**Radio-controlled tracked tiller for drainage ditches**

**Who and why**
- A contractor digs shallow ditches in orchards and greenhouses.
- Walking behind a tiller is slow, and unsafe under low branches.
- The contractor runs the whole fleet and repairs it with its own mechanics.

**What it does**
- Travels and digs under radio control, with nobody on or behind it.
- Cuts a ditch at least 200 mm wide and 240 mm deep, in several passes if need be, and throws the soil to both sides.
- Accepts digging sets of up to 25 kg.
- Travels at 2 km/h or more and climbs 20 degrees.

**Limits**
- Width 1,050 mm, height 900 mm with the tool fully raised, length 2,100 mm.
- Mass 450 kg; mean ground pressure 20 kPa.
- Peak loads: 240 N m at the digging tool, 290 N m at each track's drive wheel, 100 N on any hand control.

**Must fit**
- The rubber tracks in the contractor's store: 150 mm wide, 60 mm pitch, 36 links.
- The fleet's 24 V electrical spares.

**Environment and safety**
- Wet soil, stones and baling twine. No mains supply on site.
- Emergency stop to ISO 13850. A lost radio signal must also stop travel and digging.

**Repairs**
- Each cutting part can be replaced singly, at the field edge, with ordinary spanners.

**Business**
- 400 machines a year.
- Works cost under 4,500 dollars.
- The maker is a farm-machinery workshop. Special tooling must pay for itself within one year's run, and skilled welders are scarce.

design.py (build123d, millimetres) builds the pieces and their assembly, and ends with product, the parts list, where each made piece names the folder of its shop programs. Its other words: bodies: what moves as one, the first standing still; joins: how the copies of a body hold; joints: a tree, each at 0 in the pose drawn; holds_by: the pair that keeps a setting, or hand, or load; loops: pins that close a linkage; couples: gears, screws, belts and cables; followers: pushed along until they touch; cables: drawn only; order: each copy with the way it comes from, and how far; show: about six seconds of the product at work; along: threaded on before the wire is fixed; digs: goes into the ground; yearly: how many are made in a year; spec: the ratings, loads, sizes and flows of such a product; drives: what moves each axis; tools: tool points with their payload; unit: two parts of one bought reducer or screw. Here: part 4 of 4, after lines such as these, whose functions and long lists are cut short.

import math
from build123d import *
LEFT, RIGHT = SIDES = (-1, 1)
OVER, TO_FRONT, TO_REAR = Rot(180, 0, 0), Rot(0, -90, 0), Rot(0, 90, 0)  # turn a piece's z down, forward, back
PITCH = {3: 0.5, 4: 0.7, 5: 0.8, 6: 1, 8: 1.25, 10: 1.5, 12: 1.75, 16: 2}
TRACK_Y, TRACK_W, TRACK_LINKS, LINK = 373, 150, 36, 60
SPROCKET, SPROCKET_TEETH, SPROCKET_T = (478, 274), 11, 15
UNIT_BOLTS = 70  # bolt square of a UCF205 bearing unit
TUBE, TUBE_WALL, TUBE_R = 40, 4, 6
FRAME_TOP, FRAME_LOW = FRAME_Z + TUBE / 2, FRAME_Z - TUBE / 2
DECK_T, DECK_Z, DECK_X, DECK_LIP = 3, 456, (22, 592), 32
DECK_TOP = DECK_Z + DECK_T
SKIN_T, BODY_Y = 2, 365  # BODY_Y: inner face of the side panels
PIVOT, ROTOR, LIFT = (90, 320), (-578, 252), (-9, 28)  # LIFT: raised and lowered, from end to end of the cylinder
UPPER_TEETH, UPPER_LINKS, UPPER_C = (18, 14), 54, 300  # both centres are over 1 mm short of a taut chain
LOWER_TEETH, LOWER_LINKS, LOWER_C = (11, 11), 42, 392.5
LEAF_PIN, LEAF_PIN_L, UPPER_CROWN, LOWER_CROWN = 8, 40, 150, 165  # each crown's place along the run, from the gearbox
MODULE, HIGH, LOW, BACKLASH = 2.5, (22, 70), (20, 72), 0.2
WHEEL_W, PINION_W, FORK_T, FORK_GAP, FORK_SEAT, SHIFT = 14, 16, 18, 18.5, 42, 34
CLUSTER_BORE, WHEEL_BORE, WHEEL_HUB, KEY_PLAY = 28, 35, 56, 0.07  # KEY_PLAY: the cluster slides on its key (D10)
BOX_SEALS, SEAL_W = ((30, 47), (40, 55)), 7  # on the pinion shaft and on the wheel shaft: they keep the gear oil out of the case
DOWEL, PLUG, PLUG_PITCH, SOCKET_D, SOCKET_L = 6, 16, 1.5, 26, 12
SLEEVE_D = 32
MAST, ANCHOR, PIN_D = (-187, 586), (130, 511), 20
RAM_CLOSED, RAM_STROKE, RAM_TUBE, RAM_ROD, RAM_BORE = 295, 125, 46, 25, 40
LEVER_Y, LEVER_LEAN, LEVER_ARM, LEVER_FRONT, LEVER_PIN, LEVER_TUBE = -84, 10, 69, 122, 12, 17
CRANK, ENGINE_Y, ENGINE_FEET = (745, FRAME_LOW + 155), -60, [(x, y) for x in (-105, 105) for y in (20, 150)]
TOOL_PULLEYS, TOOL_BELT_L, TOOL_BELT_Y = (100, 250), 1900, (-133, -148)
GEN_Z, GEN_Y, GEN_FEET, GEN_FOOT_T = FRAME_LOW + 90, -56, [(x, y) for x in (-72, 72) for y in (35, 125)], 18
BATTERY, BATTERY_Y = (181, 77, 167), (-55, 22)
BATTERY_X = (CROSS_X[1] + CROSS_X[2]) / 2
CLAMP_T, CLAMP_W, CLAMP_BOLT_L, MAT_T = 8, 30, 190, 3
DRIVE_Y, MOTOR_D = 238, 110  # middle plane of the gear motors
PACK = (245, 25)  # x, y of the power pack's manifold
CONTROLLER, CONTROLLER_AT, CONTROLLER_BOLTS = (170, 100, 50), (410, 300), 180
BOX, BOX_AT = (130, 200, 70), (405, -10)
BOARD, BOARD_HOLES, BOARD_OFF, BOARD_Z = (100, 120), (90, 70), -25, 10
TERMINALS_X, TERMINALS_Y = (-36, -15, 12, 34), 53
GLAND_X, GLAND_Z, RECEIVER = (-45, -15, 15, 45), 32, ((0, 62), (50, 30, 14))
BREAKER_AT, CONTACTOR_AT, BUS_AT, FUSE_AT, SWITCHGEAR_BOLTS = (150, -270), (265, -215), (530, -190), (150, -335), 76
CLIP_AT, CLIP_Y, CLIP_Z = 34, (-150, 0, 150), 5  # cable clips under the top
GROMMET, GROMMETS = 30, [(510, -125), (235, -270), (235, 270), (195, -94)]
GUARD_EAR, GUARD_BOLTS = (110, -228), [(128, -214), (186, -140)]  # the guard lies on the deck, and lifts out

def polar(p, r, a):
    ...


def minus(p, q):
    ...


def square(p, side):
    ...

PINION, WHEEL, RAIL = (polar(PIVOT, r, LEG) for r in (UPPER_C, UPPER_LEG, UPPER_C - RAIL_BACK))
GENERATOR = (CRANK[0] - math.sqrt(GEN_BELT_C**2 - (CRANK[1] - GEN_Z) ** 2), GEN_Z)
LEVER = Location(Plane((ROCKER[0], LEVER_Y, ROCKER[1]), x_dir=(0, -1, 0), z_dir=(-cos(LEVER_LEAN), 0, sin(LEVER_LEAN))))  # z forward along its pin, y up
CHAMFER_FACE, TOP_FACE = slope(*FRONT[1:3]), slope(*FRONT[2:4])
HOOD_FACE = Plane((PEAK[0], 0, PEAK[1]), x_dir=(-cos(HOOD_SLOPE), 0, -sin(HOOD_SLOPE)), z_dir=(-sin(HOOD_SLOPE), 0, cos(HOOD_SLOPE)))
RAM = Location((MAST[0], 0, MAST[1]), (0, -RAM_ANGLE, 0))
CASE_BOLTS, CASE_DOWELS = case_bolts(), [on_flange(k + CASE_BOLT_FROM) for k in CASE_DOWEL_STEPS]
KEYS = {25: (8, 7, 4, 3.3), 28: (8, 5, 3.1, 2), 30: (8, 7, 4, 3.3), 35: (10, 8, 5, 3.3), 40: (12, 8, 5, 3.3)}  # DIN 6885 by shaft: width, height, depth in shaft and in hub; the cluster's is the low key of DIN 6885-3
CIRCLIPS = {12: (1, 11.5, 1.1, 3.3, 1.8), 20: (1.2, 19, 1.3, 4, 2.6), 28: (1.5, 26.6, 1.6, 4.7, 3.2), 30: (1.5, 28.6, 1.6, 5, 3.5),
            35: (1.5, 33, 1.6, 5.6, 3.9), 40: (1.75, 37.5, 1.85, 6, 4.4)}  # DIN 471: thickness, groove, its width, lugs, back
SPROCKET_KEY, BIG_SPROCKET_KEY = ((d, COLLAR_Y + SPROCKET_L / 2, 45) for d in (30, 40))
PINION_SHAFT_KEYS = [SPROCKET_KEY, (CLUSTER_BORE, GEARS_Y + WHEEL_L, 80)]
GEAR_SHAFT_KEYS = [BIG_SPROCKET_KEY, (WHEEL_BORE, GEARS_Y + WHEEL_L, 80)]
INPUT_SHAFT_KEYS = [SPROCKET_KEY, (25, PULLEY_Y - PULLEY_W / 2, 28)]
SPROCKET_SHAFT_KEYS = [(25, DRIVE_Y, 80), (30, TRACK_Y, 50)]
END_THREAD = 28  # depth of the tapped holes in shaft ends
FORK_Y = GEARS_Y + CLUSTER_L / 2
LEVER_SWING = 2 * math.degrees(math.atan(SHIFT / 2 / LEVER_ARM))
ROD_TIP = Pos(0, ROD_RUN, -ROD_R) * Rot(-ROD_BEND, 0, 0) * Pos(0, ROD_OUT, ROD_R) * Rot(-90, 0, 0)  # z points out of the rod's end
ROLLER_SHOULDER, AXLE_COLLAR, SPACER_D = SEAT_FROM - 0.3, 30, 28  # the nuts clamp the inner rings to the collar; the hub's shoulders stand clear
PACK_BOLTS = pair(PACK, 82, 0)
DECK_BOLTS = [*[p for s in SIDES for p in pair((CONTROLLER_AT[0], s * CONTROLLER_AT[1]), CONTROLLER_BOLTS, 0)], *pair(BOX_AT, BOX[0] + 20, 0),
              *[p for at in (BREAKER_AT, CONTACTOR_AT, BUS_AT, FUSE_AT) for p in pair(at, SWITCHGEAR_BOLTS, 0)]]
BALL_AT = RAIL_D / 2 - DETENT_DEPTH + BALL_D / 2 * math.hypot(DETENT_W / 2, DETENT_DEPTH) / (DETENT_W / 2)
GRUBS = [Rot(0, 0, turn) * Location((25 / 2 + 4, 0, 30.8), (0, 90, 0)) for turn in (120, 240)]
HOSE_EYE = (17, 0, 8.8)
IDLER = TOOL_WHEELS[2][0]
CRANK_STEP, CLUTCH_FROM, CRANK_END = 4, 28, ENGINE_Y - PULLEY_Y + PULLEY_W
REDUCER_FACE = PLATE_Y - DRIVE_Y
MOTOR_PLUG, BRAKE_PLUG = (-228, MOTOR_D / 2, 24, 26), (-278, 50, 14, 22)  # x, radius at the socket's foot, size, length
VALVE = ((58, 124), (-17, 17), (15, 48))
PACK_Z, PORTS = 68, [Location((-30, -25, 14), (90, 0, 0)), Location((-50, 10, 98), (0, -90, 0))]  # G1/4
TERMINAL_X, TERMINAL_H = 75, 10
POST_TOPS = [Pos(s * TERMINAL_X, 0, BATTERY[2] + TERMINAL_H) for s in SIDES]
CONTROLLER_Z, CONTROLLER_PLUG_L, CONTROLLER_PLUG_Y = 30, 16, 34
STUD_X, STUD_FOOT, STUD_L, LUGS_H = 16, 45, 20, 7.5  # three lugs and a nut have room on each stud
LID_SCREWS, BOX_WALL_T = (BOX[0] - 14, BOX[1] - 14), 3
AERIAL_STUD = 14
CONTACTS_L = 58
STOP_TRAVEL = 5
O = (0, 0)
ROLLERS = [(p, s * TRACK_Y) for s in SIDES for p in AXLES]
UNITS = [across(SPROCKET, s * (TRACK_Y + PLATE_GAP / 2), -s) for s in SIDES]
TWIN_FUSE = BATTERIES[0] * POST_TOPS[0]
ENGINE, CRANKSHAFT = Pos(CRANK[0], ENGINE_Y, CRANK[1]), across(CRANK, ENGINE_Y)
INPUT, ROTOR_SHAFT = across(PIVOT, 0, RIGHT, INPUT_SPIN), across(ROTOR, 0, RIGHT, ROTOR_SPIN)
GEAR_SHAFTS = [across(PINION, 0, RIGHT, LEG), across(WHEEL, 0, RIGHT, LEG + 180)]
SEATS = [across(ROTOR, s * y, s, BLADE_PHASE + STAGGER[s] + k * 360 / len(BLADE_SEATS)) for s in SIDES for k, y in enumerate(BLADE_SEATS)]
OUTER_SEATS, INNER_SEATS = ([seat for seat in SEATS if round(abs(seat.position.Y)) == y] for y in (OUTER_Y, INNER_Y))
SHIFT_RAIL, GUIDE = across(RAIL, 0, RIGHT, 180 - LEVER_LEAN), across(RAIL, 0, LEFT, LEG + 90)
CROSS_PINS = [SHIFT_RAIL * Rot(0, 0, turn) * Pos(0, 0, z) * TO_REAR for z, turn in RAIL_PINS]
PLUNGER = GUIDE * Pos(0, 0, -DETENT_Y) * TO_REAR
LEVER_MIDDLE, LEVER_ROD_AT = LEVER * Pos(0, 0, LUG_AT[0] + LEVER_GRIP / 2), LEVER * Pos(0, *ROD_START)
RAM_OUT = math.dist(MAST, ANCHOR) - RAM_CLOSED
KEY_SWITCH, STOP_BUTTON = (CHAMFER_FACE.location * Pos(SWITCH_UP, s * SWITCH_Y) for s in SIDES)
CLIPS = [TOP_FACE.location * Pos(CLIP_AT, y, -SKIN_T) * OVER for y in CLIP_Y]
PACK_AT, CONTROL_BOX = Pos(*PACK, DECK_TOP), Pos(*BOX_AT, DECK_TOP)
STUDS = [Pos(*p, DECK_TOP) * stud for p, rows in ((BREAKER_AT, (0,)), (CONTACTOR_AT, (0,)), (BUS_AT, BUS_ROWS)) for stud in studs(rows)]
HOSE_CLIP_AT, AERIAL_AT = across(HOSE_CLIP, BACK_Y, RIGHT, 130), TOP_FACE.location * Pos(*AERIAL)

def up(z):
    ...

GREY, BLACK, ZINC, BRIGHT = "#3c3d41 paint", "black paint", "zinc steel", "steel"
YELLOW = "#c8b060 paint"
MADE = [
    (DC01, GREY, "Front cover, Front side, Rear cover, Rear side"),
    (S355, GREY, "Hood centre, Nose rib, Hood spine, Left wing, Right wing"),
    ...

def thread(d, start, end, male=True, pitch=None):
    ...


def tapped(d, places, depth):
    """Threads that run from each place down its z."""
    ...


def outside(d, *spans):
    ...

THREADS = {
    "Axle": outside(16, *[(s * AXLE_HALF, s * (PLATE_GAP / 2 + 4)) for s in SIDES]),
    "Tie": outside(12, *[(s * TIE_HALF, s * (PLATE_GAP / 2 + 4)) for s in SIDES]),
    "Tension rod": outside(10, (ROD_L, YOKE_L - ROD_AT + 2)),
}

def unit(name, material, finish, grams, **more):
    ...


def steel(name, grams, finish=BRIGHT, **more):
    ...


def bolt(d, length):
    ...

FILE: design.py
def flanged_nut(d):
    return steel(f"serrated flange nut M{d}, class 8, yellow zinc plated, DIN 6923", round(0.012 * d**3), YELLOW, threads=tapped(d, [up(d)], d))


def locked_screw(d, length, grams):
    return steel(f"socket cap screw ISO 4762 M{d} x {length}, class 10.9, zinc plated, with thread-locking patch", grams, ZINC, threads=outside(d, (-length, -PITCH[d])))


def parallel_key(seat):
    (w, h, *_), length = KEYS[seat[0]], seat[2]
    form = "low parallel key DIN6885-3" if seat[0] == CLUSTER_BORE else "parallel key DIN6885"
    return steel(f"{form} A {w} x {h} x {length}, steel C45", round(0.0075 * w * h * length))


def clip(d):
    t, groove, wide, *_ = CIRCLIPS[d]
    return unit(f"shaft circlip DIN 471 {d} x {t}, groove {groove} x {wide}", "spring steel", "blackened spring steel", round(0.0035 * d * d, 1))


DIESEL = "air-cooled single-cylinder diesel engine 8.6 kW at 3600 rpm, shaft 25 with key, with 24 V starter of 1.2 kW, 24 V start relay, fuel solenoid and throttle actuator"
GEAR_MOTOR = "brushless gear motor 24 V 1000 W 3000 rpm with Hall sensors, spring brake and sealed plugs, bevel-helical gearbox 50:1, hollow shaft 25"
CLUTCH = "electromagnetic clutch-brake 24 V 48 W, 110 N m, braked without current, with plug and 2 SPA grooves, pitch diameter 100, bore 25"
DYNAMO, SPRUNG_ARM = "generator 28 V 100 A with regulator and SPA pulley 100", "spring belt tensioner 300 N, arm 90, with flat idler 100 x 40 on sealed bearings"
STUB_AERIAL = "stub aerial 2.4 GHz, 30 high, IP67, with M12 x 1 stud, nut and SMA socket"
CYLINDER = "double-acting hydraulic cylinder 40 / 25 x 125, closed 295, eyes 20, 160 bar, with double load-holding valve"
POWER_PACK = "hydraulic power pack 24 V 500 W, 1.8 l/min at 100 bar, tank 1.5 l, with 4/3 solenoid valve and relay"
UCF205, BALL_PLUNGER = "square flange bearing, bore 25 with grub screws, bolts 70 apart", "ball plunger M10 x 23, ball 6, heavy spring 65 to 100 N, with thread-locking patch"
ENCLOSURE, KEYED, MUSHROOM = "moulded enclosure 130 x 200 x 74, IP66, with lid and eight M16 glands", "key switch 22 mm, 24 V 10 A, IP65, with plug", "emergency stop button 22 mm, mushroom 40, 24 V 10 A, IP65, with plug"
BOUGHT = {
    "Track": unit("rubber track 150 x 60 x 36 with steel cords and cores", "rubber", "black rubber", 11000),
    "Engine block": unit(DIESEL, "aluminium", "aluminium", 22000),
    "Fan cover": steel(DIESEL, 3500, BLACK),
    "Fuel tank": steel(DIESEL, 6500, BLACK),
    "Silencer": steel(DIESEL, 4000, BLACK),
    "Starter": steel(DIESEL, 4000, BLACK),
    "Crankshaft": steel(DIESEL, 18000, threads=tapped(10, [up(CRANK_END - 1)], END_THREAD)),
    "Clutch coil": steel(CLUTCH, 1900),
    "Clutch hub": steel(CLUTCH, 1300),
    "Clutch drum": steel(CLUTCH, 2100),
    "Belt tensioner": unit(SPRUNG_ARM, "aluminium", "aluminium", 650),
    "Idler pulley": steel(SPRUNG_ARM, 550),
    "Crank pulley": unit("V-belt pulley 1 SPA groove, pitch diameter 160, bore 25 with keyway", "cast iron", "blackened steel", 2200),
    "Input pulley": unit("solid-web V-belt pulley 2 SPA grooves, pitch diameter 250, bore 25 with keyway", "cast iron", "blackened steel", 5200),
    "Tool belt": unit(f"cogged wedge belt XPA {TOOL_BELT_L}, 12.7 x 10", "rubber", "black rubber", 210),
    "Generator belt": unit("cogged wedge belt XPA 900, 12.7 x 10", "rubber", "black rubber", 100),
    "Generator": unit(DYNAMO, "aluminium", "aluminium", 5500, threads=tapped(8, [Pos(*p, FRAME_LOW - GEN_Z) * OVER for p in GEN_FEET], GEN_FOOT_T)),
    "Generator rotor": steel(DYNAMO, 4500),
    "Drive battery": unit("sealed pure-lead battery 12 V 20 Ah for starting and cycling, 270 A cold, 181 x 77 x 167, two in series", "ABS", "black plastic", 6000, threads=tapped(5, POST_TOPS, 9)),
    "Twin fuse": unit("battery terminal fuse block, two ways, 175 A and 150 A 58 V", "PBT-GF30", "red plastic", 90),
    "Control fuse": unit("sealed fuse holder with blade fuse 10 A 32 V", "PBT-GF30", "black plastic", 40),
    "Reducer case": unit(GEAR_MOTOR, "aluminium", "aluminium", 4200, threads=tapped(10, [Pos(*p, REDUCER_FACE) for p in square(O, UNIT_BOLTS)], 20)),
    "Reducer wheel": steel(GEAR_MOTOR, 2300),
    "Motor stator": unit(GEAR_MOTOR, "aluminium", BLACK, 4000),
    "Motor rotor": steel(GEAR_MOTOR, 2200),
    "Motor brake": steel(GEAR_MOTOR, 1300, BLACK),
    "Flange bearing": unit(UCF205, "cast iron", BLACK, 700),
    "Flange bearing ring": steel(UCF205, 100, threads=tapped(6, GRUBS, 4)),
    "Cylinder barrel": steel(CYLINDER, 2200, BLACK),
    "Cylinder rod": steel(CYLINDER, 1300, "chrome"),
    "Holding valve": steel(CYLINDER, 450, "#c0182c paint"),
    "Power pack": steel(POWER_PACK, 8300, BLACK, threads=tapped(8, [Pos(*minus(p, PACK)) * OVER for p in PACK_BOLTS], 18)),
    "Motor controller": unit("brushless motor controller 24 V 50 A, 100 A peak, with brake output and keyed plugs, IP65", "aluminium", "aluminium", 900),
    "Circuit breaker": unit("circuit breaker 150 A 48 V with isolating lever, M8 x 20 studs", "PBT-GF30", "black plastic", 160),
    "Contactor": unit("contactor 250 A, coil 24 V 8 W, M8 x 20 studs", "PBT-GF30", "black plastic", 400),
    "Minus busbar": unit("busbar 250 A, four M8 x 20 studs", "PBT-GF30", "black plastic", 240),
    "Stud cap": unit("push-on insulating cap for an M8 stud and nut", "rubber", "black rubber", 4),
    **{name: unit(STUB_AERIAL, material, finish, grams, threads=[thread(12, (0, 0, a), (0, 0, b), a < 0, 1)])
       for name, material, finish, grams, a, b in (("Aerial", "ABS", "black plastic", 20, -AERIAL_STUD, 0), ("Aerial nut", "brass", "chrome", 4, 0, 4))},
    "Control box": unit(ENCLOSURE, "ABS", "grey plastic", 420, threads=[*tapped(4, [up(BOX[2]) * p for p in GridLocations(*LID_SCREWS, 2, 2)], 14),
                                                                        *tapped(3, [Pos(0, BOARD_OFF, BOARD_Z) * p for p in GridLocations(*BOARD_HOLES, 2, 2)], 7)]),
    "Box lid": unit(ENCLOSURE, "ABS", "grey plastic", 110),
    "Radio receiver": unit("radio receiver 2.4 GHz, 10 channels, serial output, aerial socket, 5 V 0.1 A", "ABS", "black plastic", 20),
    **{name: unit(kind, "PA6", "black plastic", 25, threads=[thread(22, (0, 0, -16), (0, 0, -SKIN_T), male, 1)])
       for name, kind, male in (("Key switch", KEYED, True), ("Key contacts", KEYED, False), ("Stop button", MUSHROOM, True), ("Stop contacts", MUSHROOM, False))},
    "Lock barrel": unit(KEYED, "zinc", "chrome", 25),
    "Key": unit(KEYED, "PA6", "black plastic", 12),
    "Stop head": unit(MUSHROOM, "PA6", "red plastic", 20),
    "Grommet": unit("push-in rubber grommet for a 30 hole in 3 mm sheet, bore 24", "rubber", "black rubber", 5),
    "Cable clip": unit("self-adhesive cable clip 19 x 19 for a 4 mm cable", "PA6", "black plastic", 1),
    "Hose clip": steel("P-clip 11 mm, band 15 wide, rubber-lined steel, M6", 12, ZINC),
    "Grip": unit("ribbed push-on grip 24 x 85 for a 12 rod", "rubber", "black rubber", 35),
    "Upper chain": steel(f"roller chain 10B-2, duplex, {UPPER_LINKS} pitches", 1550),
    "Lower chain": steel(f"roller chain 16B-1, simplex, {LOWER_LINKS} pitches", 2900),
    "Input sprocket": steel(f"sprocket 10B-2, {UPPER_TEETH[1]} teeth, hardened, bore 30 with keyway", 650),
    "Upper sprocket": steel(f"sprocket 10B-2, {UPPER_TEETH[0]} teeth, hardened, bore 30 with keyway", 1100),
    **{f"{name} sprocket": steel(f"sprocket 16B-1, {teeth} teeth, hardened, bore 40 with keyway", 950) for name, teeth in zip(("Lower", "Rotor"), LOWER_TEETH)},
    "Tensioner pin": steel(f"plain weld pin ISO 13918 {LEAF_PIN} x {LEAF_PIN_L}", 16),
    **{f"{name} {side} ring": {"bought": f"BEARING {size}"} for name, size in (("Gearbox", 6204), ("Case", 6205)) for side in ("inner", "outer")},
    "Cup inner ring": steel("ball bearing 6206, 30 x 62 x 16", 65),
    "Cup outer ring": steel("ball bearing 6206, 30 x 62 x 16", 135),
    "Roller inner ring": steel("ball bearing 6204-2RS, 20 x 47 x 14", 35),
    "Roller outer ring": steel("ball bearing 6204-2RS, 20 x 47 x 14", 70),
    "Rotor inner ring": steel("ball bearing 6007-2RS, 35 x 62 x 14", 55),
    "Rotor outer ring": steel("ball bearing 6007-2RS, 35 x 62 x 14", 100),
    **{f"{name} seal": unit(f"rotary shaft seal {d} x {seat} x {SEAL_W}, type AS, nbr", "rubber NBR", "black rubber", 10)
       for name, (d, seat) in (("Input", (SLEEVE_D, 45)), ("Roller", (SPACER_D, 47)), ("Pinion", BOX_SEALS[0]), ("Wheel", BOX_SEALS[1]))},
    "Rotor seal": unit("cassette mud seal 35 x 55 x 11 with four lips and its own wear sleeve, nbr", "rubber NBR", "black rubber", 45),
    "Rail seal": unit("wiper seal 14 x 20 x 3, nbr", "rubber NBR", "black rubber", 1),
    "Sealing cap": unit("bore sealing cap 45 x 7, nbr", "rubber NBR", "black rubber", 10),
    "Pivot bush": unit("flanged plain bush 40 x 44 x 30, flange 52, self-lubricating bronze", "phosphor bronze", "bronze", 80),
    "Plunger": steel(BALL_PLUNGER, 9, "blackened steel", threads=outside(10, (0, 23))),
    "Plunger ball": steel(BALL_PLUNGER, 1),
    **{f"{name} plug": steel(kind, grams, ZINC, threads=[thread(PLUG, (0, 0, -12), (0, 0, 0), pitch=PLUG_PITCH)])
       for name, kind, grams in (("Filler", "filler plug M16 x 1.5 with sintered breather, zinc plated", 35), ("Oil", "screw plug DIN908 M16x1.5, steel, hexagon socket 8", 22))},
    "Plug ring": unit("flat sealing ring DIN 7603 16 x 20 x 1.5, copper, for M16", "copper", "copper", 1.5),
    **{name: parallel_key(seat) for name, seat in (("Drive key", SPROCKET_SHAFT_KEYS[0]), ("Hub key", SPROCKET_SHAFT_KEYS[1]), ("Pulley key", INPUT_SHAFT_KEYS[1]),
                                                   ("Sprocket key", SPROCKET_KEY), ("Gear key", PINION_SHAFT_KEYS[1]), ("Wheel key", GEAR_SHAFT_KEYS[1]), ("Rotor key", BIG_SPROCKET_KEY))},
    **{f"{name} circlip": clip(d) for name, d in (("Lever", LEVER_PIN), ("Pin", PIN_D), ("Gear", CLUSTER_BORE), ("Wheel", WHEEL_BORE), ("Sprocket", 30), ("Rotor", 40))},
    **{f"{name} bolt": bolt(d, length) for d, length, uses in ((6, 12, "Side Lap Deck Guard Lever Clip"), (8, 16, "Case Hood Pack"), (8, 20, "Housing Generator"),
                                                               (10, 20, "Apron Reducer Tower Foot Tail"), (10, 30, "Blade Wing"), (10, 35, "Bearing Engine"), (10, 50, "Tensioner")) for name in uses.split()},
    **{f"{name} nut": flanged_nut(d) for d, uses in ((8, "Hood"), (10, "Wing Bearing Engine")) for name in uses.split()},
    "Blade nut": steel("all-metal locking flange nut M10, class 10, yellow zinc plated, DIN 6927", 12, YELLOW, threads=tapped(10, [up(10)], 10)),
    "Sleeve nut": steel("round coupling nut M10, 16 x 40, bare steel", 42, BLACK, threads=tapped(10, [up(TUBE)], TUBE)),
    "Hood stud": steel("weld stud ISO 13918 M8 x 15", 6, GREY, threads=outside(8, (15, 1))),
    "Clamp bolt": steel(f"hexagon bolt ISO 4014 M8 x {CLAMP_BOLT_L}, zinc plated, with thread-locking patch", 80, ZINC, threads=outside(8, (-CLAMP_BOLT_L, 28 - CLAMP_BOLT_L))),
    "Hub screw": locked_screw(12, 25, 38),
    "End screw": locked_screw(10, 25, 26),
    **{f"{name} pin": unit(f"slotted spring pin ISO 8752 5 x {length}, heavy duty, 17.54 kN", "spring steel", "blackened spring steel", length / 10) for name, length in (("Rail", 20), ("Fork", 28))},
    "Case nut": steel("hexagon weld nut DIN 929 M8", 5, BLACK, threads=tapped(8, [up(6.5)], 7.4)),
    "End washer": steel("large washer 10.5 x 40 x 3, zinc plated", 27, ZINC),
    "Hub washer": steel("heavy washer DIN 6340 13 x 35 x 5, zinc plated", 32, ZINC),
    **{name: {"bought": size} for name, size in (("Axle washer", "ISO7089 M16"), ("Axle nut", "ISO7040 M16"), ("Tie washer", "ISO7089 M12"), ("Tie nut", "ISO7040 M12"), ("Tension nut", "ISO4032 M10"),
                                                 ("Lap nut", "CLINCH M6"), ("Deck nut", "CLINCH M6"), ("Side nut", "CLINCH M6"), ("Clip nut", "CLINCH M6"), ("Grub screw", "ISO4026 M6x4"), ("Lid screw", "ISO4762 M4x12"), ("Board screw", "ISO4762 M3x8"),
                                                 ("Terminal screw", "ISO4762 M5x8"), ("Housing dowel", "ISO2338 6x20"), ("Case dowel", "ISO2338 6x10"))},
}


def names(pieces, *numbers):
    """The copies of those numbers, for each piece in a list with commas; the first copy if no number is given."""
    return [f"{piece}-{n}" for piece in pieces.split(", ") for n in numbers or (1,)]


def first(count):
    return range(1, count + 1)


def share(k, count):
    """The numbers of the k-th lot of that many copies."""
    return range((k - 1) * count + 1, k * count + 1)


def joined(kind, pieces, others):
    """Joins each piece to the other of its rank, or all to one."""
    return [[a, b, kind] for a, b in zip(pieces, others * len(pieces) if len(others) == 1 else others)]


def put(copies, way=None, travel=40):
    return {"put": copies, "from": list(way), "travel": travel} if way else {"put": copies}


def group(name, steps, way, travel=60, path=None):
    return [{"group": name, "steps": steps}, {"put": [f"@{name}"], "path": path} if path else put([f"@{name}"], way, travel)]


def way_of(place, sign=1):
    return [round(sign * v, 4) for v in place.z_axis.direction]


def key_way(shaft):
    return way_of(shaft * TO_REAR)


def hinge(name, on, moves, p, y=0, **more):
    return {"name": name, "type": "hinge", "on": on, "moves": moves, "at": [p[0], y, p[1]], "axis": [0, -1, 0], **more}


def slide(name, on, moves, place, travel, **more):
    return {"name": name, "type": "slide", "on": on, "moves": moves, "at": list(place.position), "axis": way_of(place), "range": travel, **more}


ABOVE, BELOW, AHEAD, BEHIND, FROM_LEFT, FROM_RIGHT = (0, 0, 1), (0, 0, -1), (-1, 0, 0), (1, 0, 0), (0, -1, 0), (0, 1, 0)
HANDS = ((1, "left", LEFT), (2, "right", RIGHT))
OUTER_PLATES, CASE_HALVES, TOWERS = names("Left outer plate, Right outer plate"), names("Left case half, Right case half"), names("Left tower, Right tower")
CROSS_TUBES, DECK_NUTS = names("Front cross tube, Tower cross tube, Cross tube, Rear cross tube"), names("Deck nut", *first(len(DECK_BOLTS + GUARD_BOLTS)))
BLADES = [blade for hand in ("Left", "Right") for blade in names(f"{hand} blade", 1, 2, 3) + names(f"{hand} inner blade", 1, 2)]
CASE_BOLT_COUNT = len(CASE_BOLTS)
ENGINE_PARTS, MOTOR_PARTS = "Engine block, Fan cover, Fuel tank, Silencer, Starter, Crankshaft", "Reducer case, Reducer wheel, Motor stator, Motor rotor, Motor brake"

BODIES = {
    "frame": names("Rail"),
    **{f"{hand} sprocket": names("Track sprocket, Sprocket hub, Sprocket shaft, Drive key, Hub key, Flange bearing ring, Reducer wheel, End washer, End screw", n) + names("Grub screw", *share(n, 2)) for n, hand, _ in HANDS},
    **{f"{hand} motor": names("Motor rotor", n) for n, hand, _ in HANDS},
    **{f"roller {k}": names("Roller hub", k) + names("Roller rim, Roller outer ring, Roller seal", *share(k, 2)) for k in first(8)},
    "tool": [*CASE_HALVES, *names("Case bolt, Case nut", *first(CASE_BOLT_COUNT)), *names("Housing bolt, Plug ring", *first(6)), *names("Wing bolt, Wing nut, Plug socket", 1, 2, 3),
             *names("Trunnion, Rotor boss, Bearing cup, Case outer ring, Cup outer ring, Rotor outer ring, Rotor seal, Gearbox outer ring, Case dowel, Housing dowel, Chain tensioner", 1, 2),
             *names("Rail seal, Lever lug, Lever circlip, Pin circlip, Nose rib, Hood bolt, Hood stud", 1, 2), *names("Hood nut, Tensioner pin", *first(4)), *names("Oil plug", *first(5)),
             *names("Case gasket, Mast cheek, Input seal, Sealing cap, Pinion seal, Wheel seal, Upper chain, Lower chain, Gearbox plate, Gearbox gasket, Gearbox housing, Rail guide, Plunger"),
             *names("Filler plug, Lever pin, Mast pin, Left wing, Right wing, Hood centre, Hood spine")],
    "barrel": names("Cylinder barrel, Holding valve"),
    "rod": names("Cylinder rod"),
    "crank": names("Crankshaft, Crank pulley, Clutch hub, Clutch drum") + names("End washer, End screw", 4),
    "generator": names("Generator rotor"),
    "idler": names("Idler pulley"),
    "input shaft": names("Input shaft, Input sleeve, Input pulley, Pulley key, Input sprocket, Sprocket key, Sprocket circlip") + names("End washer, End screw", 3) + names("Case inner ring", 1, 2),
    "pinion shaft": names("Pinion shaft, Upper sprocket, Gear key, Gear circlip, Cup inner ring, Gearbox inner ring") + names("Sprocket key, Sprocket circlip", 2),
    "cluster": names("Cluster gear"),
    "wheel shaft": names("Gear shaft, Lower sprocket, High gear, Low gear, Wheel key, Wheel circlip") + names("Rotor key, Rotor circlip, Cup inner ring, Gearbox inner ring", 2),
    "rotor": [*names("Rotor shaft, Rotor sprocket, Rotor key, Rotor circlip"), *names("Rotor inner ring, Rotor hub, Hub washer, Hub screw", 1, 2), *names("Blade seat, Blade bolt, Blade nut", *first(10)), *BLADES],
    "lever": names("Lever tube, Lever arm, Lever tab, Lever bar, Lever bolt, Lever rod, Grip"),
    "rail": names("Shift rail, Shift fork, Rail pin, Fork pin"),
    "ball": names("Plunger ball"),
    "key": names("Lock barrel, Key"),
    "stop": names("Stop head"),
}

JOINS = [
    *[j for n, _, _ in HANDS for j in (
        *joined("weld", CROSS_TUBES + names("Floor") + names("Stub", *share(n, 4)), names("Rail", n)),
        *joined("weld", names("Stub", *share(n, 4)) + names("Tension lug", 2 * n - 1), names("Inner plate", n)),
        *joined("weld", names("Blade seat", *share(n, 5)), names("Rotor hub", n)),
        *joined("weld", names("Trunnion, Rotor boss", n), [CASE_HALVES[n - 1]]))],
    *joined("weld", CROSS_TUBES[1:] + names("Engine bearer", 1, 2) + names("Clutch stay"), names("Floor")),
    *joined("weld", ["Tensioner post-1", "Sleeve nut-13"], names("Rail, Tensioner post")),
    *joined("weld", names("Sleeve nut", *first(12)), CROSS_TUBES[:2] * 2 + names("Rail", 1, 2, 1, 2) + names("Front cross tube, Rear cross tube", 1, 1)),
    *joined("weld", names("Tension lug", 2, 4), OUTER_PLATES),
    *joined("weld", names("Tension rod", *first(4)), names("Tension yoke", *first(4))),
    *[j for k in first(8) for j in joined("weld", names("Roller rim", *share(k, 2)), names("Roller hub", k))
      + joined("press", names("Roller outer ring, Roller seal", *share(k, 2)), names("Roller hub", k))],
    *joined("weld", names("Track sprocket", 1, 2), names("Sprocket hub", 1, 2)),
    *joined("weld", names("Pivot boss", 1, 2), TOWERS),
    *joined("press", names("Pivot bush", 1, 2), names("Pivot boss", 1, 2)),
    *joined("weld", names("Guard side"), names("Belt guard")),
    *joined("weld", names("Pivot boss, Left tower"), names("Guard back")),
    *joined("press", names("Clip nut"), names("Guard back")),
    *joined("weld", names("Post", *first(4)) + names("Guard skirt"), names("Deck")),
    *joined("press", names("Stud cap", *first(len(STUDS))), names("Circuit breaker, Contactor, Minus busbar, Minus busbar", 1, 1)),
    *joined("weld", names("Post foot", *first(4)) + names("Post arm", 1, 2), names("Post", 1, 2, 3, 4, 1, 2)),
    *joined("weld", names("Front side", 1, 2), names("Front cover")),
    *joined("weld", names("Rear side", 1, 2), names("Rear cover")),
    *joined("press", names("Lap nut", 1, 2, 3), names("Rear cover")),
    *joined("press", DECK_NUTS + names("Side nut", 1, 2, 3, 5, 6, 7), names("Deck")),
    *joined("press", names("Side nut", 4, 8), names("Post arm", 1, 2)),
    *joined("weld", names("Nose rib, Hood stud", 1, 2) + names("Hood spine"), names("Hood centre")),
    *joined("weld", names("Bearing cup", 1, 2) + names("Tensioner pin", *first(4)) + names("Rail guide, Mast cheek"), CASE_HALVES[:1]),
    *joined("press", names("Case dowel", 1, 2), CASE_HALVES[:1]),
    *joined("weld", names("Case nut", *first(CASE_BOLT_COUNT)) + names("Plug socket", 1, 2, 3) + names("Gearbox plate"), CASE_HALVES[1:]),
    *joined("weld", names("Lever lug", 1, 2), names("Mast cheek")),
    *joined("weld", names("Lever arm, Lever tab"), names("Lever tube")),
    *joined("weld", names("Lever rod"), names("Lever bar")),
    *joined("press", names("Grip"), names("Lever rod")),
    *joined("press", names("Case inner ring", 1, 2), names("Input shaft")),
    *joined("press", names("Cup inner ring, Gearbox inner ring", 1, 2), names("Pinion shaft, Gear shaft") * 2),
    *joined("press", names("Rotor inner ring", 1, 2), names("Rotor shaft")),
    *joined("press", names("Input seal, Sealing cap, Rail seal") + names("Rotor seal", 1, 2), names("Trunnion", 1, 2) + names("Rail guide") + names("Rotor boss", 1, 2)),
    *joined("press", names("Housing dowel", 1, 2) + names("Pinion seal, Wheel seal") + names("Rail seal", 2), names("Gearbox plate")),
    *joined("press", names("Rail pin, Fork pin"), names("Shift rail")),
    *joined("snap", names("Sprocket circlip, Rotor circlip", 1, 2) + names("Gear circlip, Wheel circlip"), names("Input shaft, Pinion shaft, Rotor shaft, Gear shaft, Pinion shaft, Gear shaft")),
    *joined("snap", names("Lever circlip", 1, 2), names("Lever pin")),
    *joined("snap", names("Pin circlip", *first(4)), names("Mast pin, Anchor pin", 1, 1)),
    *joined("weld", names("Holding valve"), names("Cylinder barrel")),  # its block is welded on, as the cylinder is sold
    *joined("glue", names("Radio receiver, Battery mat"), names("Control box, Floor")),
    *joined("glue", names("Cable clip", 1, 2, 3), names("Front cover")),
]

def track_unit(n, hand, s):
    out, inward = (0, s, 0), (0, -s, 0)

    def tensioner(k, way):
        steps = [put(names("Tension yoke", k)), put(names("Tension rod", k), way), put(names("Tension nut", 2 * k - 1), BEHIND, 60), put(names("Tension nut", 2 * k), BEHIND)]
        return [*group(f"tensioner {k}", steps, way, 35), put(names("Axle washer", *share(k, 3)), way, 30), put(names("Axle nut", *share(k, 4)), way, 30)]

    def roller(k):
        left, right = share(k, 2)
        return {"group": f"roller {k}", "steps": [
            put(names("Roller hub", k)), put(names("Roller rim", left), FROM_LEFT), put(names("Roller rim", right), FROM_RIGHT),
            put(names("Roller inner ring, Roller outer ring", left), FROM_LEFT), put(names("Axle", k), FROM_RIGHT, 160), put(names("Roller inner ring, Roller outer ring", right), FROM_RIGHT, 60),
            *[put(names(piece, n), way, 60) for n, way in ((left, FROM_LEFT), (right, FROM_RIGHT)) for piece in ("Roller seal", "Axle spacer")]]}

    return [
        put(names("Tie", n), out), put(names("Tie washer", 2 * n - 1), inward), put(names("Tie nut", 2 * n - 1), inward),
        {"put": names(MOTOR_PARTS, n), "path": [[0, -5 * s, 0], [0, 0, 200]]}, put(names("Reducer bolt", *share(n, 4)), out),
        {"group": f"{hand} sprocket", "steps": [put(names("Sprocket shaft", n)), put(names("Drive key, Hub key", n), ABOVE),
                                                *group(f"{hand} wheel", [put(names("Sprocket hub", n)), put(names("Track sprocket", n), out)], out, 100)]},
        *map(roller, share(n, 4)), put([f"@{hand} sprocket", *[f"@roller {k}" for k in share(n, 4)]], out, 300),  # the teeth stand between a roller's rims
        put(names("End washer", n), inward), put(names("End screw", n), inward), *tensioner(2 * n - 1, inward),
        {"put": names("Track", n), "in_place": "wound"},  # endless: it is worked on from the side with the front axle slackened
        *group(f"{hand} plate", [put([OUTER_PLATES[n - 1]]), put(names("Tension lug", 2 * n), out), put(names("Flange bearing, Flange bearing ring", n), inward),
                                 *[put(names("Grub screw", k), way_of(UNITS[n - 1] * grub), 10) for k, grub in zip(share(n, 2), GRUBS)],
                                 put(names("Bearing bolt", *share(n, 4)), out), put(names("Bearing nut", *share(n, 4)), inward)], out, 80),
        *tensioner(2 * n, out), put(names("Tie washer", 2 * n), out), put(names("Tie nut", 2 * n), out)]


def chain_shaft(name, place, sprocket, fittings, *bearings):
    """The bearings are pressed on by their inner rings on the bench; the outer rings slide into the case."""
    (size, n), ways = fittings, (FROM_LEFT, FROM_RIGHT)
    return group(name.lower(), [put(names(name)), put(names(f"{size} key", n), key_way(place)), put(names(sprocket), FROM_RIGHT, 170), put(names(f"{size} circlip", n), FROM_RIGHT, 130),
                                *[put(names(f"{kind} inner ring, {kind} outer ring", k), way, 140) for (kind, k), way in zip(bearings, ways)]], FROM_RIGHT, 200)


LEVER_FORWARD, LEVER_BACK = way_of(LEVER), way_of(LEVER, -1)
TOOL_STEPS = [
    put(CASE_HALVES[:1]), put(names("Trunnion, Rotor boss, Rail guide") + names("Bearing cup", 1, 2), FROM_LEFT), put(names("Mast cheek"), FROM_LEFT), put(names("Lever lug", 1, 2), FROM_LEFT),
    put(names("Tensioner pin", *first(4)) + names("Case dowel", 1, 2) + names("Input seal, Rail seal"), FROM_RIGHT, 60),
    *chain_shaft("Input shaft", INPUT, "Input sprocket", ("Sprocket", 1), ("Case", 1), ("Case", 2)),
    *chain_shaft("Pinion shaft", GEAR_SHAFTS[0], "Upper sprocket", ("Sprocket", 2), ("Cup", 1)),
    *chain_shaft("Gear shaft", GEAR_SHAFTS[1], "Lower sprocket", ("Rotor", 2), ("Cup", 2)),
    *chain_shaft("Rotor shaft", ROTOR_SHAFT, "Rotor sprocket", ("Rotor", 1), ("Rotor", 1), ("Rotor", 2)),
    {"put": names("Upper chain, Lower chain"), "in_place": "threaded"},  # each chain is closed with a riveted link
    put(names("Chain tensioner", 1, 2), FROM_RIGHT, 60), put(names("Case gasket"), FROM_RIGHT, 150),
    *group("right half", [put(CASE_HALVES[1:]), put(names("Case nut", *first(CASE_BOLT_COUNT)) + names("Trunnion, Rotor boss", 2) + names("Plug socket", 1, 2, 3), FROM_RIGHT), put(names("Gearbox plate"), FROM_RIGHT),
                          put(names("Sealing cap"), FROM_LEFT, 60)], FROM_RIGHT, 150),
    put(names("Case bolt", *first(CASE_BOLT_COUNT)), FROM_LEFT, 20), put(names("Rotor seal, Input sleeve"), FROM_LEFT, 130), put(names("Pinion seal, Wheel seal") + names("Rotor seal, Rail seal", 2), FROM_RIGHT, 120),
    *[{"put": names(name), "path": [[10 * v for v in key_way(shaft)], [0, 110, 0]]} for name, shaft in zip(("Gear key", "Wheel key"), GEAR_SHAFTS)],
    put(names("High gear"), FROM_RIGHT, 110), put(names("Cluster gear"), FROM_RIGHT, 110), put(names("Low gear"), FROM_RIGHT, 70), put(names("Gear circlip, Wheel circlip"), FROM_RIGHT, 25),
    *[put(names("Gearbox inner ring, Gearbox outer ring", n), FROM_RIGHT) for n in (1, 2)],
    put(names("Shift fork"), key_way(GEAR_SHAFTS[1]), 60), put(names("Shift rail"), FROM_LEFT, 180), put(names("Fork pin"), way_of(CROSS_PINS[1])),
    put(names("Plunger, Plunger ball"), way_of(PLUNGER)), put(names("Housing dowel", 1, 2), FROM_RIGHT), put(names("Gearbox gasket"), FROM_RIGHT, 120),
    put(names("Gearbox housing"), FROM_RIGHT, 120), put(names("Housing bolt, Plug ring", *first(6)), FROM_RIGHT, 130),
    put(names("Filler plug") + names("Oil plug", *first(5)), FROM_RIGHT),  # SAE 90 gear oil up to the level plugs: 0.6 l in the gearbox as drawn; 2.5 l in the case with the tool right down
    *group("lever", [put(names("Lever tube")), put(names("Lever arm"), LEVER_BACK), put(names("Lever tab"), LEVER_FORWARD),
                     *group("handle", [put(names("Lever bar")), put(names("Lever rod"), LEVER_BACK), put(names("Grip"), way_of(LEVER_ROD_AT * ROD_TIP), 90)], LEVER_FORWARD),
                     put(names("Lever bolt"), LEVER_FORWARD)], FROM_LEFT, 80),
    put(names("Lever pin"), LEVER_FORWARD, 140), put(names("Lever circlip", 1), LEVER_FORWARD, 10), put(names("Lever circlip", 2), LEVER_BACK, 10), put(names("Rail pin"), LEVER_FORWARD),
    *group("left tower", [put(TOWERS[:1]), put(names("Pivot boss"), FROM_RIGHT, 60), put(names("Pivot bush"), FROM_RIGHT), put(names("Guard back"), FROM_LEFT), put(names("Clip nut"), FROM_LEFT, 10)], FROM_LEFT, 120),
    *group("right tower", [put(TOWERS[1:]), put(names("Pivot boss", 2), FROM_LEFT, 60), put(names("Pivot bush", 2), FROM_LEFT)], FROM_RIGHT, 120),
    put(names("Pulley key"), key_way(INPUT)), put(names("Input pulley"), FROM_LEFT, 60), put(names("End washer", 3), FROM_LEFT), put(names("End screw", 3), FROM_LEFT),
]

DECK_STEPS = [
    put(names("Deck")), put(names("Post", *first(4)) + names("Guard skirt"), BELOW), put(names("Post foot", *first(4)), BELOW), put(names("Post arm", 1, 2), BEHIND, 60), put(names("Grommet", *first(len(GROMMETS))), ABOVE),
    put(DECK_NUTS, BELOW, 10), *[put(names("Side nut", *share(n, 4)), (0, -s, 0), 10) for n, _, s in HANDS],
    put(names("Power pack"), ABOVE), put(names("Pack bolt", 1, 2), BELOW),
    put(names("Motor controller", 1, 2) + names("Circuit breaker, Contactor, Minus busbar, Control fuse, Control box"), ABOVE), put(names("Deck bolt", *first(len(DECK_BOLTS))), ABOVE),
    put(names("Stud cap", *first(len(STUDS))), ABOVE),
    put(names("Control board, Radio receiver"), ABOVE, 80), put(names("Board screw", *first(4)), ABOVE, 80), put(names("Box lid"), ABOVE), put(names("Lid screw", *first(4)), ABOVE),
]

ORDER = [
    put(names("Rail")), put(CROSS_TUBES, FROM_RIGHT), put(names("Rail", 2), FROM_RIGHT),
    put(names("Sleeve nut", *first(8)), ABOVE, 50), put(names("Sleeve nut", 9, 10), AHEAD, 50), put(names("Sleeve nut", 11, 12), BEHIND, 50), put(names("Floor"), BELOW),
    put(names("Engine bearer", 1, 2), BELOW), put(names("Tensioner post, Clutch stay"), ABOVE), put(names("Sleeve nut", 13), FROM_RIGHT, 50),
    *[step for n, _, s in HANDS for step in (put(names("Stub", *share(n, 4)), (0, s, 0)), put(names("Inner plate", n), (0, s, 0)), put(names("Tension lug", 2 * n - 1), (0, -s, 0)))],
    *[step for hand in HANDS for step in track_unit(*hand)],
    put(names("Belt tensioner, Idler pulley"), FROM_RIGHT), put(names("Tensioner bolt"), FROM_RIGHT, 70),
    *group("engine", [put(names(ENGINE_PARTS)), put(names("Crank pulley"), FROM_LEFT, 120)], ABOVE, 300),
    put(names("Engine bolt", *first(4)), BELOW, 80), *[{"put": names("Engine nut", *numbers), "path": [[0, 0, 28], [x, 0, 0], [0, 0, 400]]} for numbers, x in (((1, 2), -160), ((3, 4), 120))],
    {"put": names("Generator, Generator rotor"), "path": [[0, 0, 50], [-130, 0, 0], [0, 0, 300]]}, put(names("Generator bolt", *first(4)), BELOW),
    {"put": names("Generator belt"), "in_place": "wound"},  # endless: it goes on with the generator slid back, before the clutch's fork closes the way
    {"put": names("Clutch coil, Clutch hub, Clutch drum"), "path": [[0, -72, 0], [300, 0, 0]]}, put(names("End washer", 4), FROM_LEFT), put(names("End screw", 4), FROM_LEFT),
    *[put([copy], ABOVE, 200) for copy in names("Battery mat") + names("Drive battery", 2, 1)], put(names("Battery clamp, Twin fuse"), ABOVE),
    put(names("Clamp bolt", 1, 2), BELOW, 200), put(names("Terminal screw", *first(4)), ABOVE),  # later, each battery comes out forward through the right of the bay
    *group("tool", TOOL_STEPS, ABOVE, 300), put(names("Tower bolt", *first(4)), ABOVE, 300), put(names("Hose clip"), FROM_RIGHT, 10), {"put": names("Clip bolt"), "path": [[0, 15, 0], [60, 0, 0], [0, 0, 300]]},
    put(names("Cylinder barrel, Cylinder rod, Holding valve"), ABOVE, 100), put(names("Anchor sleeve", 1, 2), ABOVE, 60), put(names("Mast pin, Anchor pin"), FROM_RIGHT, 180),
    put(names("Pin circlip", 1, 3), FROM_LEFT, 10), put(names("Pin circlip", 2, 4), FROM_RIGHT, 10),
    {"put": names("Tool belt", 1, 2), "in_place": "wound"},  # endless: they go over the pulleys' free sides with the idler swung up
    put(names("Apron"), AHEAD), put(names("Apron bolt", 1, 2), AHEAD),
    *group("deck", DECK_STEPS, ABOVE, 500), put(names("Foot bolt", *first(4)), ABOVE, 25),
    *group("guard", [put(names("Belt guard")), put(names("Guard side"), FROM_LEFT)], ABOVE, 300), put(names("Guard bolt", 1, 2), ABOVE),
    put(names("Left wing"), FROM_LEFT, 200), put(names("Right wing"), FROM_RIGHT, 200),
    *group("hood", [put(names("Hood centre")), put(names("Nose rib", 1, 2), way_of(HOOD_FACE.location)), put(names("Hood stud", 1, 2) + names("Hood spine"), way_of(HOOD_FACE.location, -1))], way_of(HOOD_FACE.location), 200),
    put(names("Wing bolt", 1, 2, 3), FROM_LEFT), put(names("Wing nut", 1, 2, 3), FROM_RIGHT, 20),
    put(names("Hood bolt", 1, 2), way_of(HOOD_FACE.location)), put(names("Hood nut", *first(4)), way_of(HOOD_FACE.location, -1), 15),
    *[step for n, hand, s in HANDS for step in (
        *group(f"{hand} hub", [put(names("Rotor hub", n)), *[put(names("Blade seat", k), key_way(SEATS[k - 1])) for k in share(n, 5)],
                               *[put([blade], key_way(seat)) for blade, seat in zip(BLADES[5 * n - 5:], OUTER_SEATS[3 * n - 3:3 * n] + INNER_SEATS[2 * n - 2:2 * n])],
                               put(names("Blade bolt", *share(n, 5)), (0, s, 0)), put(names("Blade nut", *share(n, 5)), (0, -s, 0))], (0, s, 0), 200),
        put(names("Hub washer", n), (0, s, 0)), put(names("Hub screw", n), (0, s, 0)))],
    *group("rear cover", [put(names("Rear cover")), put(names("Lap nut", 1, 2, 3), way_of(TOP_FACE.location, -1)), put(names("Rear side", 1), FROM_LEFT), put(names("Rear side", 2), FROM_RIGHT)], BEHIND, 450),
    put(names("Tail bolt", 1, 2), BEHIND),
    *group("front cover", [put(names("Front cover")), put(names("Front side", 1), FROM_LEFT), put(names("Front side", 2), FROM_RIGHT), put(names("Cable clip", 1, 2, 3), way_of(CLIPS[0])),
                           put(names("Key switch, Lock barrel, Key, Stop button, Stop head"), way_of(KEY_SWITCH)), put(names("Key contacts, Stop contacts"), way_of(KEY_SWITCH, -1)),
                           put(names("Aerial"), way_of(AERIAL_AT)), put(names("Aerial nut"), way_of(AERIAL_AT, -1))], ABOVE, 400),
    put(names("Side bolt", *share(1, 4)), FROM_LEFT), put(names("Side bolt", *share(2, 4)), FROM_RIGHT), put(names("Lap bolt", 1, 2, 3), way_of(TOP_FACE.location)),
]


def cable(d, colour, *way):
    """Through points on the frame; a point may name another body first."""
    spots = [Vector(p[-3:]) for p in way]
    heads = [((c - b).normalized() + (b - a).normalized() if 0 < k < len(spots) - 1 else c - a).normalized() for k, (a, b, c) in enumerate(zip([spots[0], *spots], spots, [*spots[1:], spots[-1]]))]
    return {"d": d, "finish": f"{colour} rubber", "through": [[p[0] if len(p) > 3 else "frame", [round(v, 1) for v in spot], [round(v, 3) for v in head]] for p, spot, head in zip(way, spots, heads)]}


def post(k, end):
    """Up from a battery's front or rear post."""
    return [(BATTERY_X + end * TERMINAL_X, BATTERY_Y[k - 1], FRAME_LOW + MAT_T + BATTERY[2] + TERMINAL_H + z) for z in (5, 20)]


def stud(p, end, way, level=0, row=0):
    """From a stud of the switchgear, leaving level at that angle."""
    return [(*polar((p[0] + end * STUD_X, p[1] + row * STUD_X), r, way), DECK_TOP + STUD_FOOT + 4 + level) for r in (5, 30)]


def through(k, dx=0, dy=0):
    """Down through a grommet."""
    return [(GROMMETS[k][0] + dx, GROMMETS[k][1] + dy, DECK_Z + z) for z in (12, -12)]


def gland(k, s):
    """From a terminal of the board out through a gland."""
    x, edge = BOX_AT[0] + GLAND_X[k], BOX_AT[1] + s * BOX[1] / 2
    return [(BOX_AT[0] + TERMINALS_X[k], BOX_AT[1] + BOARD_OFF + s * TERMINALS_Y, DECK_TOP + BOARD_Z + 12), *[(x, edge + s * y, DECK_TOP + GLAND_Z) for y in (-4, 22)]]


def controller(s, end, place):
    """Out of a plug on a motor controller's front or rear face; place is -1 inboard and 1 outboard."""
    return [(CONTROLLER_AT[0] + end * (CONTROLLER[0] / 2 - 20 + CONTROLLER_PLUG_L + x), s * (CONTROLLER_AT[1] + place * CONTROLLER_PLUG_Y), DECK_TOP + CONTROLLER_Z) for x in (0, 10)]


def into_motor(s, x, r, _, length):
    return [(SPROCKET[0] + x, s * DRIVE_Y, SPROCKET[1] + r + length + z) for z in (15, 0)]


def out_of(place, z, body=(), lead=20):
    return [(*body, *(place * up(z + more)).position) for more in (0, lead)]


def contacts(switch, x):
    return out_of(switch * Pos(x, 0) * OVER, CONTACTS_L, lead=8)


def back(points):
    return points[::-1]


def fuse_end(end):
    return [(FUSE_AT[0] + end * x, FUSE_AT[1], DECK_TOP + 19) for x in (27, 42)]


VALVE_PORTS = [out_of(RAM * Pos(x, 0, 35) * turn, 10, ["barrel"]) for x, turn in zip(VALVE[0], (TO_FRONT, TO_REAR))]
PACK_PORTS = [back(out_of(PACK_AT * port, 12)) for port in PORTS]
FUSED = [out_of(TWIN_FUSE * Rot(0, 0, turn) * Pos(28, 0), 16, lead=15) for turn in (0, 90)]  # main; generator with starter
CABLES = [
    # 24 V mains, 25 mm2
    cable(10, "red", *FUSED[0], (203, -80, 405), *back(through(3)), (186, -122, 510), (135, -185, 520), *back(stud(BREAKER_AT, -1, 105))),
    cable(10, "black", *post(1, 1), (338, -17, 372), *back(post(2, 1))),
    cable(10, "black", *post(2, -1), (235, 15, 400), (440, -60, 410), *back(through(0, -5, 0)), (500, -132, 497), stud(BUS_AT, -1, 110, row=1)[0]),
    cable(10, "red", *stud(BREAKER_AT, 1, 35), *back(stud(CONTACTOR_AT, -1, 200))),
    # generator and branches, 16 mm2
    cable(8, "red", *FUSED[1], (225, -25, 382), (420, 10, 380), (490, 62, 372), (510, 70, 340), (510, 70, 320)),
    cable(8, "black", (526, 95, 320), (526, 91, 350), (528, -60, 400), *back(through(0, 6, 0)), (532, -135, 498), stud(BUS_AT, 1, 105, row=1)[0]),
    cable(8, "red", *stud(CONTACTOR_AT, 1, -80), *back(controller(LEFT, -1, -1))),
    cable(8, "red", *stud(CONTACTOR_AT, 1, 60), (322, -135, 486), (324, -60, 482), (324, 140, 482), (320, 180, 483), (297, 235, 487), *back(controller(RIGHT, -1, -1))),
    cable(8, "red", *stud(CONTACTOR_AT, 1, 90), (293, -150, 547), (293, -125, 547)),
    cable(8, "black", *stud(BUS_AT, 1, -90, row=-1), (535, -310, 492), *back(controller(LEFT, 1, 1))),
    cable(8, "black", *stud(BUS_AT, -1, 160, row=1), (482, -140, 505), (484, -70, 500), (484, 130, 490), (488, 175, 490), (535, 270, 489), (532, 315, 489), *back(controller(RIGHT, 1, 1))),
    cable(8, "black", *stud(BUS_AT, -1, 180, row=-1), (330, -195, 548), (260, -195, 548), (245, -170, 529), (245, -150, 527)),
    # motors, 3 x 6 mm2 with their Hall wires; brakes
    *[cable(15, "black", *controller(s, -1, 0), (290, s * 296, 500), (256, s * 283, 503), *through(n, 4), (246, s * 252, 405), *into_motor(s, *MOTOR_PLUG)) for n, _, s in HANDS],
    *[cable(5, "black", *controller(s, -1, 1), (250, s * 315, 500), (229, s * 280, 492), *through(n, -8.5), (207, s * 247, 390), *into_motor(s, *BRAKE_PLUG)) for n, _, s in HANDS],
    # starter, 16 mm2: on from the generator's terminals, and back through the engine block
    cable(8, "red", (494, 100, 320), (494, 100, 350), (502, 100, 385), (525, 100, 406), (545, 100, 411), (563, 100, 411)),
    cable(8, "black", (540, 100, 304), (560, 100, 303), (610, 100, 281), (635, 100, 280)),
    # controls
    cable(5, "red", *stud(BREAKER_AT, 1, -30, 2), (207, -315, 490), *back(fuse_end(1))),
    cable(5, "red", *fuse_end(-1), (92, -322, 480), *back(contacts(KEY_SWITCH, -8))),
    cable(4, "red", *contacts(KEY_SWITCH, 8), (112, -270, 505), (116, -225, 560), *[tuple((place * Pos(0, y, CLIP_Z)).position) for place in CLIPS for y in (12, -12)],
          (116, 225, 560), (112, 270, 505), *back(contacts(STOP_BUTTON, 8))),
    cable(4, "red", *gland(1, RIGHT), (370, 200, 500), (190, 225, 490), (125, 265, 474), *back(contacts(STOP_BUTTON, -8))),
    cable(4, "black", *gland(3, LEFT), (462, -170, 497), *back(stud(BUS_AT, -1, 165, 2, -1))),
    cable(5, "black", *gland(0, LEFT), (340, -185, 480), (315, -200, 480), (292, -200, 480)),
    cable(5, "black", *gland(1, LEFT), (410, -205, 480), (500, -238, 480), (517, -256, 486), *back(controller(LEFT, 1, -1))),
    cable(5, "black", *gland(2, RIGHT), (440, 205, 474), (500, 238, 474), (517, 256, 484), *back(controller(RIGHT, 1, -1))),
    cable(6, "black", *gland(0, RIGHT), (340, 140, 560), (290, 75, 602), (265, 70, 602)),
    cable(4, "black", (265, -20, 602), (285, -25, 598), (293, -50, 555), (293, -70, 547)),
    cable(6, "black", *gland(3, RIGHT), (480, 185, 485), (515, 193, 468), (550, 170, 440), (575, 105, 448), (595, 100, 448)),
    cable(4, "black", (595, 82, 448), (582, 50, 448), (590, -30, 440), (670, -90, 428), (730, -98, 422), *back(out_of(CRANKSHAFT * Location((0, 95, CLUTCH_FROM + 10), (-90, 0, 0)), 0, lead=12))),
    cable(3, "black", (BOX_AT[0], 37, 469), (BOX_AT[0], 30, 480), (BOX_AT[0], 19, 476)),
    # the aerial's coax, with slack to lift the front cover and unscrew it
    cable(3, "black", (425, 37, 469), (428, 15, 495), *gland(2, LEFT)[1:], (440, -165, 530), (500, -150, 570), (540, -140, 595), (505, -140, 592), *back(out_of(AERIAL_AT * OVER, AERIAL_STUD + 10, lead=12))),
    # thermoplastic hoses, 1/4 inch, bend radius 35, with slack for the whole lift
    cable(11, "black", *VALVE_PORTS[0], ("barrel", -192, -34, 622), ("barrel", -160, -68, 603), ("tool", -90, -72, 565), (-40, -94, 490), (5, -98, 420), (70, -100, 412),
          *[tuple((HOSE_CLIP_AT * Pos(*HOSE_EYE) * Pos(0, y)).position) for y in (-10, 10)], (194, -78, 487), *PACK_PORTS[0]),
    cable(11, "black", *VALVE_PORTS[1], (0, 38, 576), (12, 112, 548), (58, 156, 528), (106, 118, 548), (124, 60, 557), *PACK_PORTS[1]),
]

product = {
    "name": "Remote-controlled tracked tiller",
    "yearly": 400,
    "pieces": {**{name: {"folder": name.lower().replace(" ", "_"), "material": material, "finish": finish, **({"threads": THREADS[name]} if name in THREADS else {})}
                  for material, finish, pieces in MADE for name in pieces.split(", ")}, **BOUGHT},
    "bodies": BODIES,
    "joins": JOINS,
    "joints": [
        *[hinge(f"{hand} track", "frame", f"{hand} sprocket", SPROCKET, s * TRACK_Y) for _, hand, s in HANDS],
        *[{**hinge(f"{hand} motor", "frame", f"{hand} motor", (SPROCKET[0] - 180, SPROCKET[1]), s * DRIVE_Y), "axis": [1, 0, 0]} for _, hand, s in HANDS],
        *[hinge(f"roller {k}", "frame", f"roller {k}", *ROLLERS[k - 1]) for k in first(8)],
        hinge("lift", "frame", "tool", PIVOT, range=list(LIFT)),
        hinge("barrel", "tool", "barrel", MAST, range=[-4, 1]),
        slide("ram", "barrel", "rod", RAM * Pos(RAM_CLOSED - 50, 0) * TO_REAR, [-RAM_OUT, RAM_STROKE - RAM_OUT]),
        hinge("rotor", "tool", "rotor", ROTOR),
        hinge("wheel shaft", "tool", "wheel shaft", WHEEL),
        hinge("pinion shaft", "tool", "pinion shaft", PINION),
        hinge("input shaft", "tool", "input shaft", PIVOT),
        hinge("crank", "frame", "crank", CRANK, ENGINE_Y),
        hinge("generator", "frame", "generator", GENERATOR, GEN_Y),
        hinge("idler", "frame", "idler", IDLER, sum(TOOL_BELT_Y) / 2),
        {"name": "gear lever", "type": "hinge", "on": "tool", "moves": "lever", "at": list(LEVER_MIDDLE.position), "axis": LEVER_BACK, "range": [0, LEVER_SWING]},
        slide("rail", "tool", "rail", SHIFT_RAIL, [0, SHIFT], holds_by=["Plunger ball-1", "Shift rail-1"]),
        slide("cluster", "pinion shaft", "cluster", GEAR_SHAFTS[0] * up(FORK_Y), [0, SHIFT]),
        slide("ball", "tool", "ball", PLUNGER * up(BALL_AT), [0, 2]),
        {"name": "key", "type": "hinge", "on": "frame", "moves": "key", "at": list(KEY_SWITCH.position), "axis": way_of(KEY_SWITCH), "range": [0, 90], "holds_by": names("Lock barrel, Key switch")},
        slide("stop", "frame", "stop", STOP_BUTTON, [-STOP_TRAVEL, 0], holds_by=names("Stop head, Stop button")),
    ],
    "loops": [
        {"between": ["rod", "frame"], "at": [ANCHOR[0], 0, ANCHOR[1]], "axis": [0, 1, 0]},
        {"between": ["rail", "cluster"], "type": "slot", "at": [PINION[0], FORK_Y, PINION[1]], "axis": [0, 1, 0], "along": key_way(GEAR_SHAFTS[0])},
        {"between": ["lever", "rail"], "type": "slot", "at": list((CROSS_PINS[0] * up(10)).position), "axis": LEVER_BACK, "along": key_way(LEVER * Rot(0, 0, LEVER_SWING / 2 - 90))},
    ],
    "couples": [
        *[{"follows": f"{hand} motor", "drive": f"{hand} track", "ratio": 50, "between": names("Motor rotor, Reducer wheel", n), "unit": True} for n, hand, _ in HANDS],
        *[{"follows": f"roller {k}", "drive": f"{hand} track", "between": [f"Roller rim-{2 * k}", f"Track sprocket-{n}"], "belt": f"Track-{n}"} for n, hand, _ in HANDS for k in share(n, 4)],
        {"follows": "wheel shaft", "drive": "rotor", "between": names("Lower sprocket, Rotor sprocket"), "belt": "Lower chain-1"},
        {"follows": "pinion shaft", "drive": "wheel shaft", "ratio": -HIGH[1] / HIGH[0], "between": names("Cluster gear, High gear")},  # high gear; in low it is 72 to 20, and in neutral free
        {"follows": "input shaft", "drive": "pinion shaft", "between": names("Input sprocket, Upper sprocket"), "belt": "Upper chain-1"},
        {"follows": "crank", "drive": "input shaft", "between": names("Clutch drum, Input pulley"), "belt": "Tool belt-1"},
        {"follows": "idler", "drive": "crank", "between": names("Idler pulley, Clutch drum"), "belt": "Tool belt-1", "crossed": True},
        {"follows": "generator", "drive": "crank", "between": names("Generator rotor, Crank pulley"), "belt": "Generator belt-1"},
    ],
    "followers": [
        {"joint": "ball", "between": names("Plunger ball, Shift rail"), "toward": -1},
    ],
    "drives": [
        *[{"joint": f"{hand} track", "by": names("Motor stator, Motor rotor", n), "rated": 146, "peak": 290, "speed": 360, "brake": True} for n, hand, _ in HANDS],
        {"joint": "lift", "by": names("Cylinder barrel, Cylinder rod"), "rated": 1200, "peak": 1350, "speed": 11, "brake": True},  # raising; the brake is the holding valve
        {"joint": "rotor", "by": names("Engine block, Crankshaft"), "rated": 210, "peak": 240, "speed": 2100},  # in high gear; clockwise from the left, edges first
    ],
    "tools": [{"on": "Rotor shaft-1", "at": [ROTOR[0], 0, ROTOR[1]], "payload_kg": 25}],  # the heaviest rotor set that it carries
    "digs": BLADES,
    # Rails: 24 V from the two drive batteries, through a fuse (175 A) and the breaker (150 A). The generator (100 A) lands on the batteries through a second fuse (150 A),
    # and the 24 V starter (120 A) draws through the same one, so the breaker cuts off every other load and leaves these two on the batteries.
    # The contactor (250 A) feeds both motor controllers (50 A each, 100 A peak; they drive motor and brake and read the Hall sensors) and the power pack (30 A).
    # Key switch and stop button feed the control board in series, behind the control fuse (24 V, 5 A): without them the contactor drops, the brakes close, the clutch brakes the rotor and the fuel valve shuts.
    # The board makes 5 V (0.2 A) for the receiver, gives each controller its speed pulse, and the throttle its own, and switches contactor, pump relay, valve coils, starter relay, fuel valve
    # and, through the engine's loom, the tool's clutch (2 A), which is off while the engine starts and when the signal is lost.
    "cables": CABLES,
    "order": ORDER,
    "show": [
        {"move": {"rotor": -360, "lift": 0}, "seconds": 1},
        {"move": {"rotor": -1080, "lift": 14}, "seconds": 2},
        {"move": {"rotor": -1800, "left track": -180, "right track": -180}, "seconds": 2, "steady": True},
        {"move": {"rotor": -2160, "lift": -6}, "seconds": 2},
    ],
    "spec": {
        "grams": 400000,
        "size": [1890, 940, 735],
        "volts": 24,
        "loads": [{"joint": "rotor", "newton_metres": 240}, {"joint": "left track", "newton_metres": 290}, {"joint": "right track", "newton_metres": 290}, {"joint": "gear lever", "newtons": 100}],
    },
}
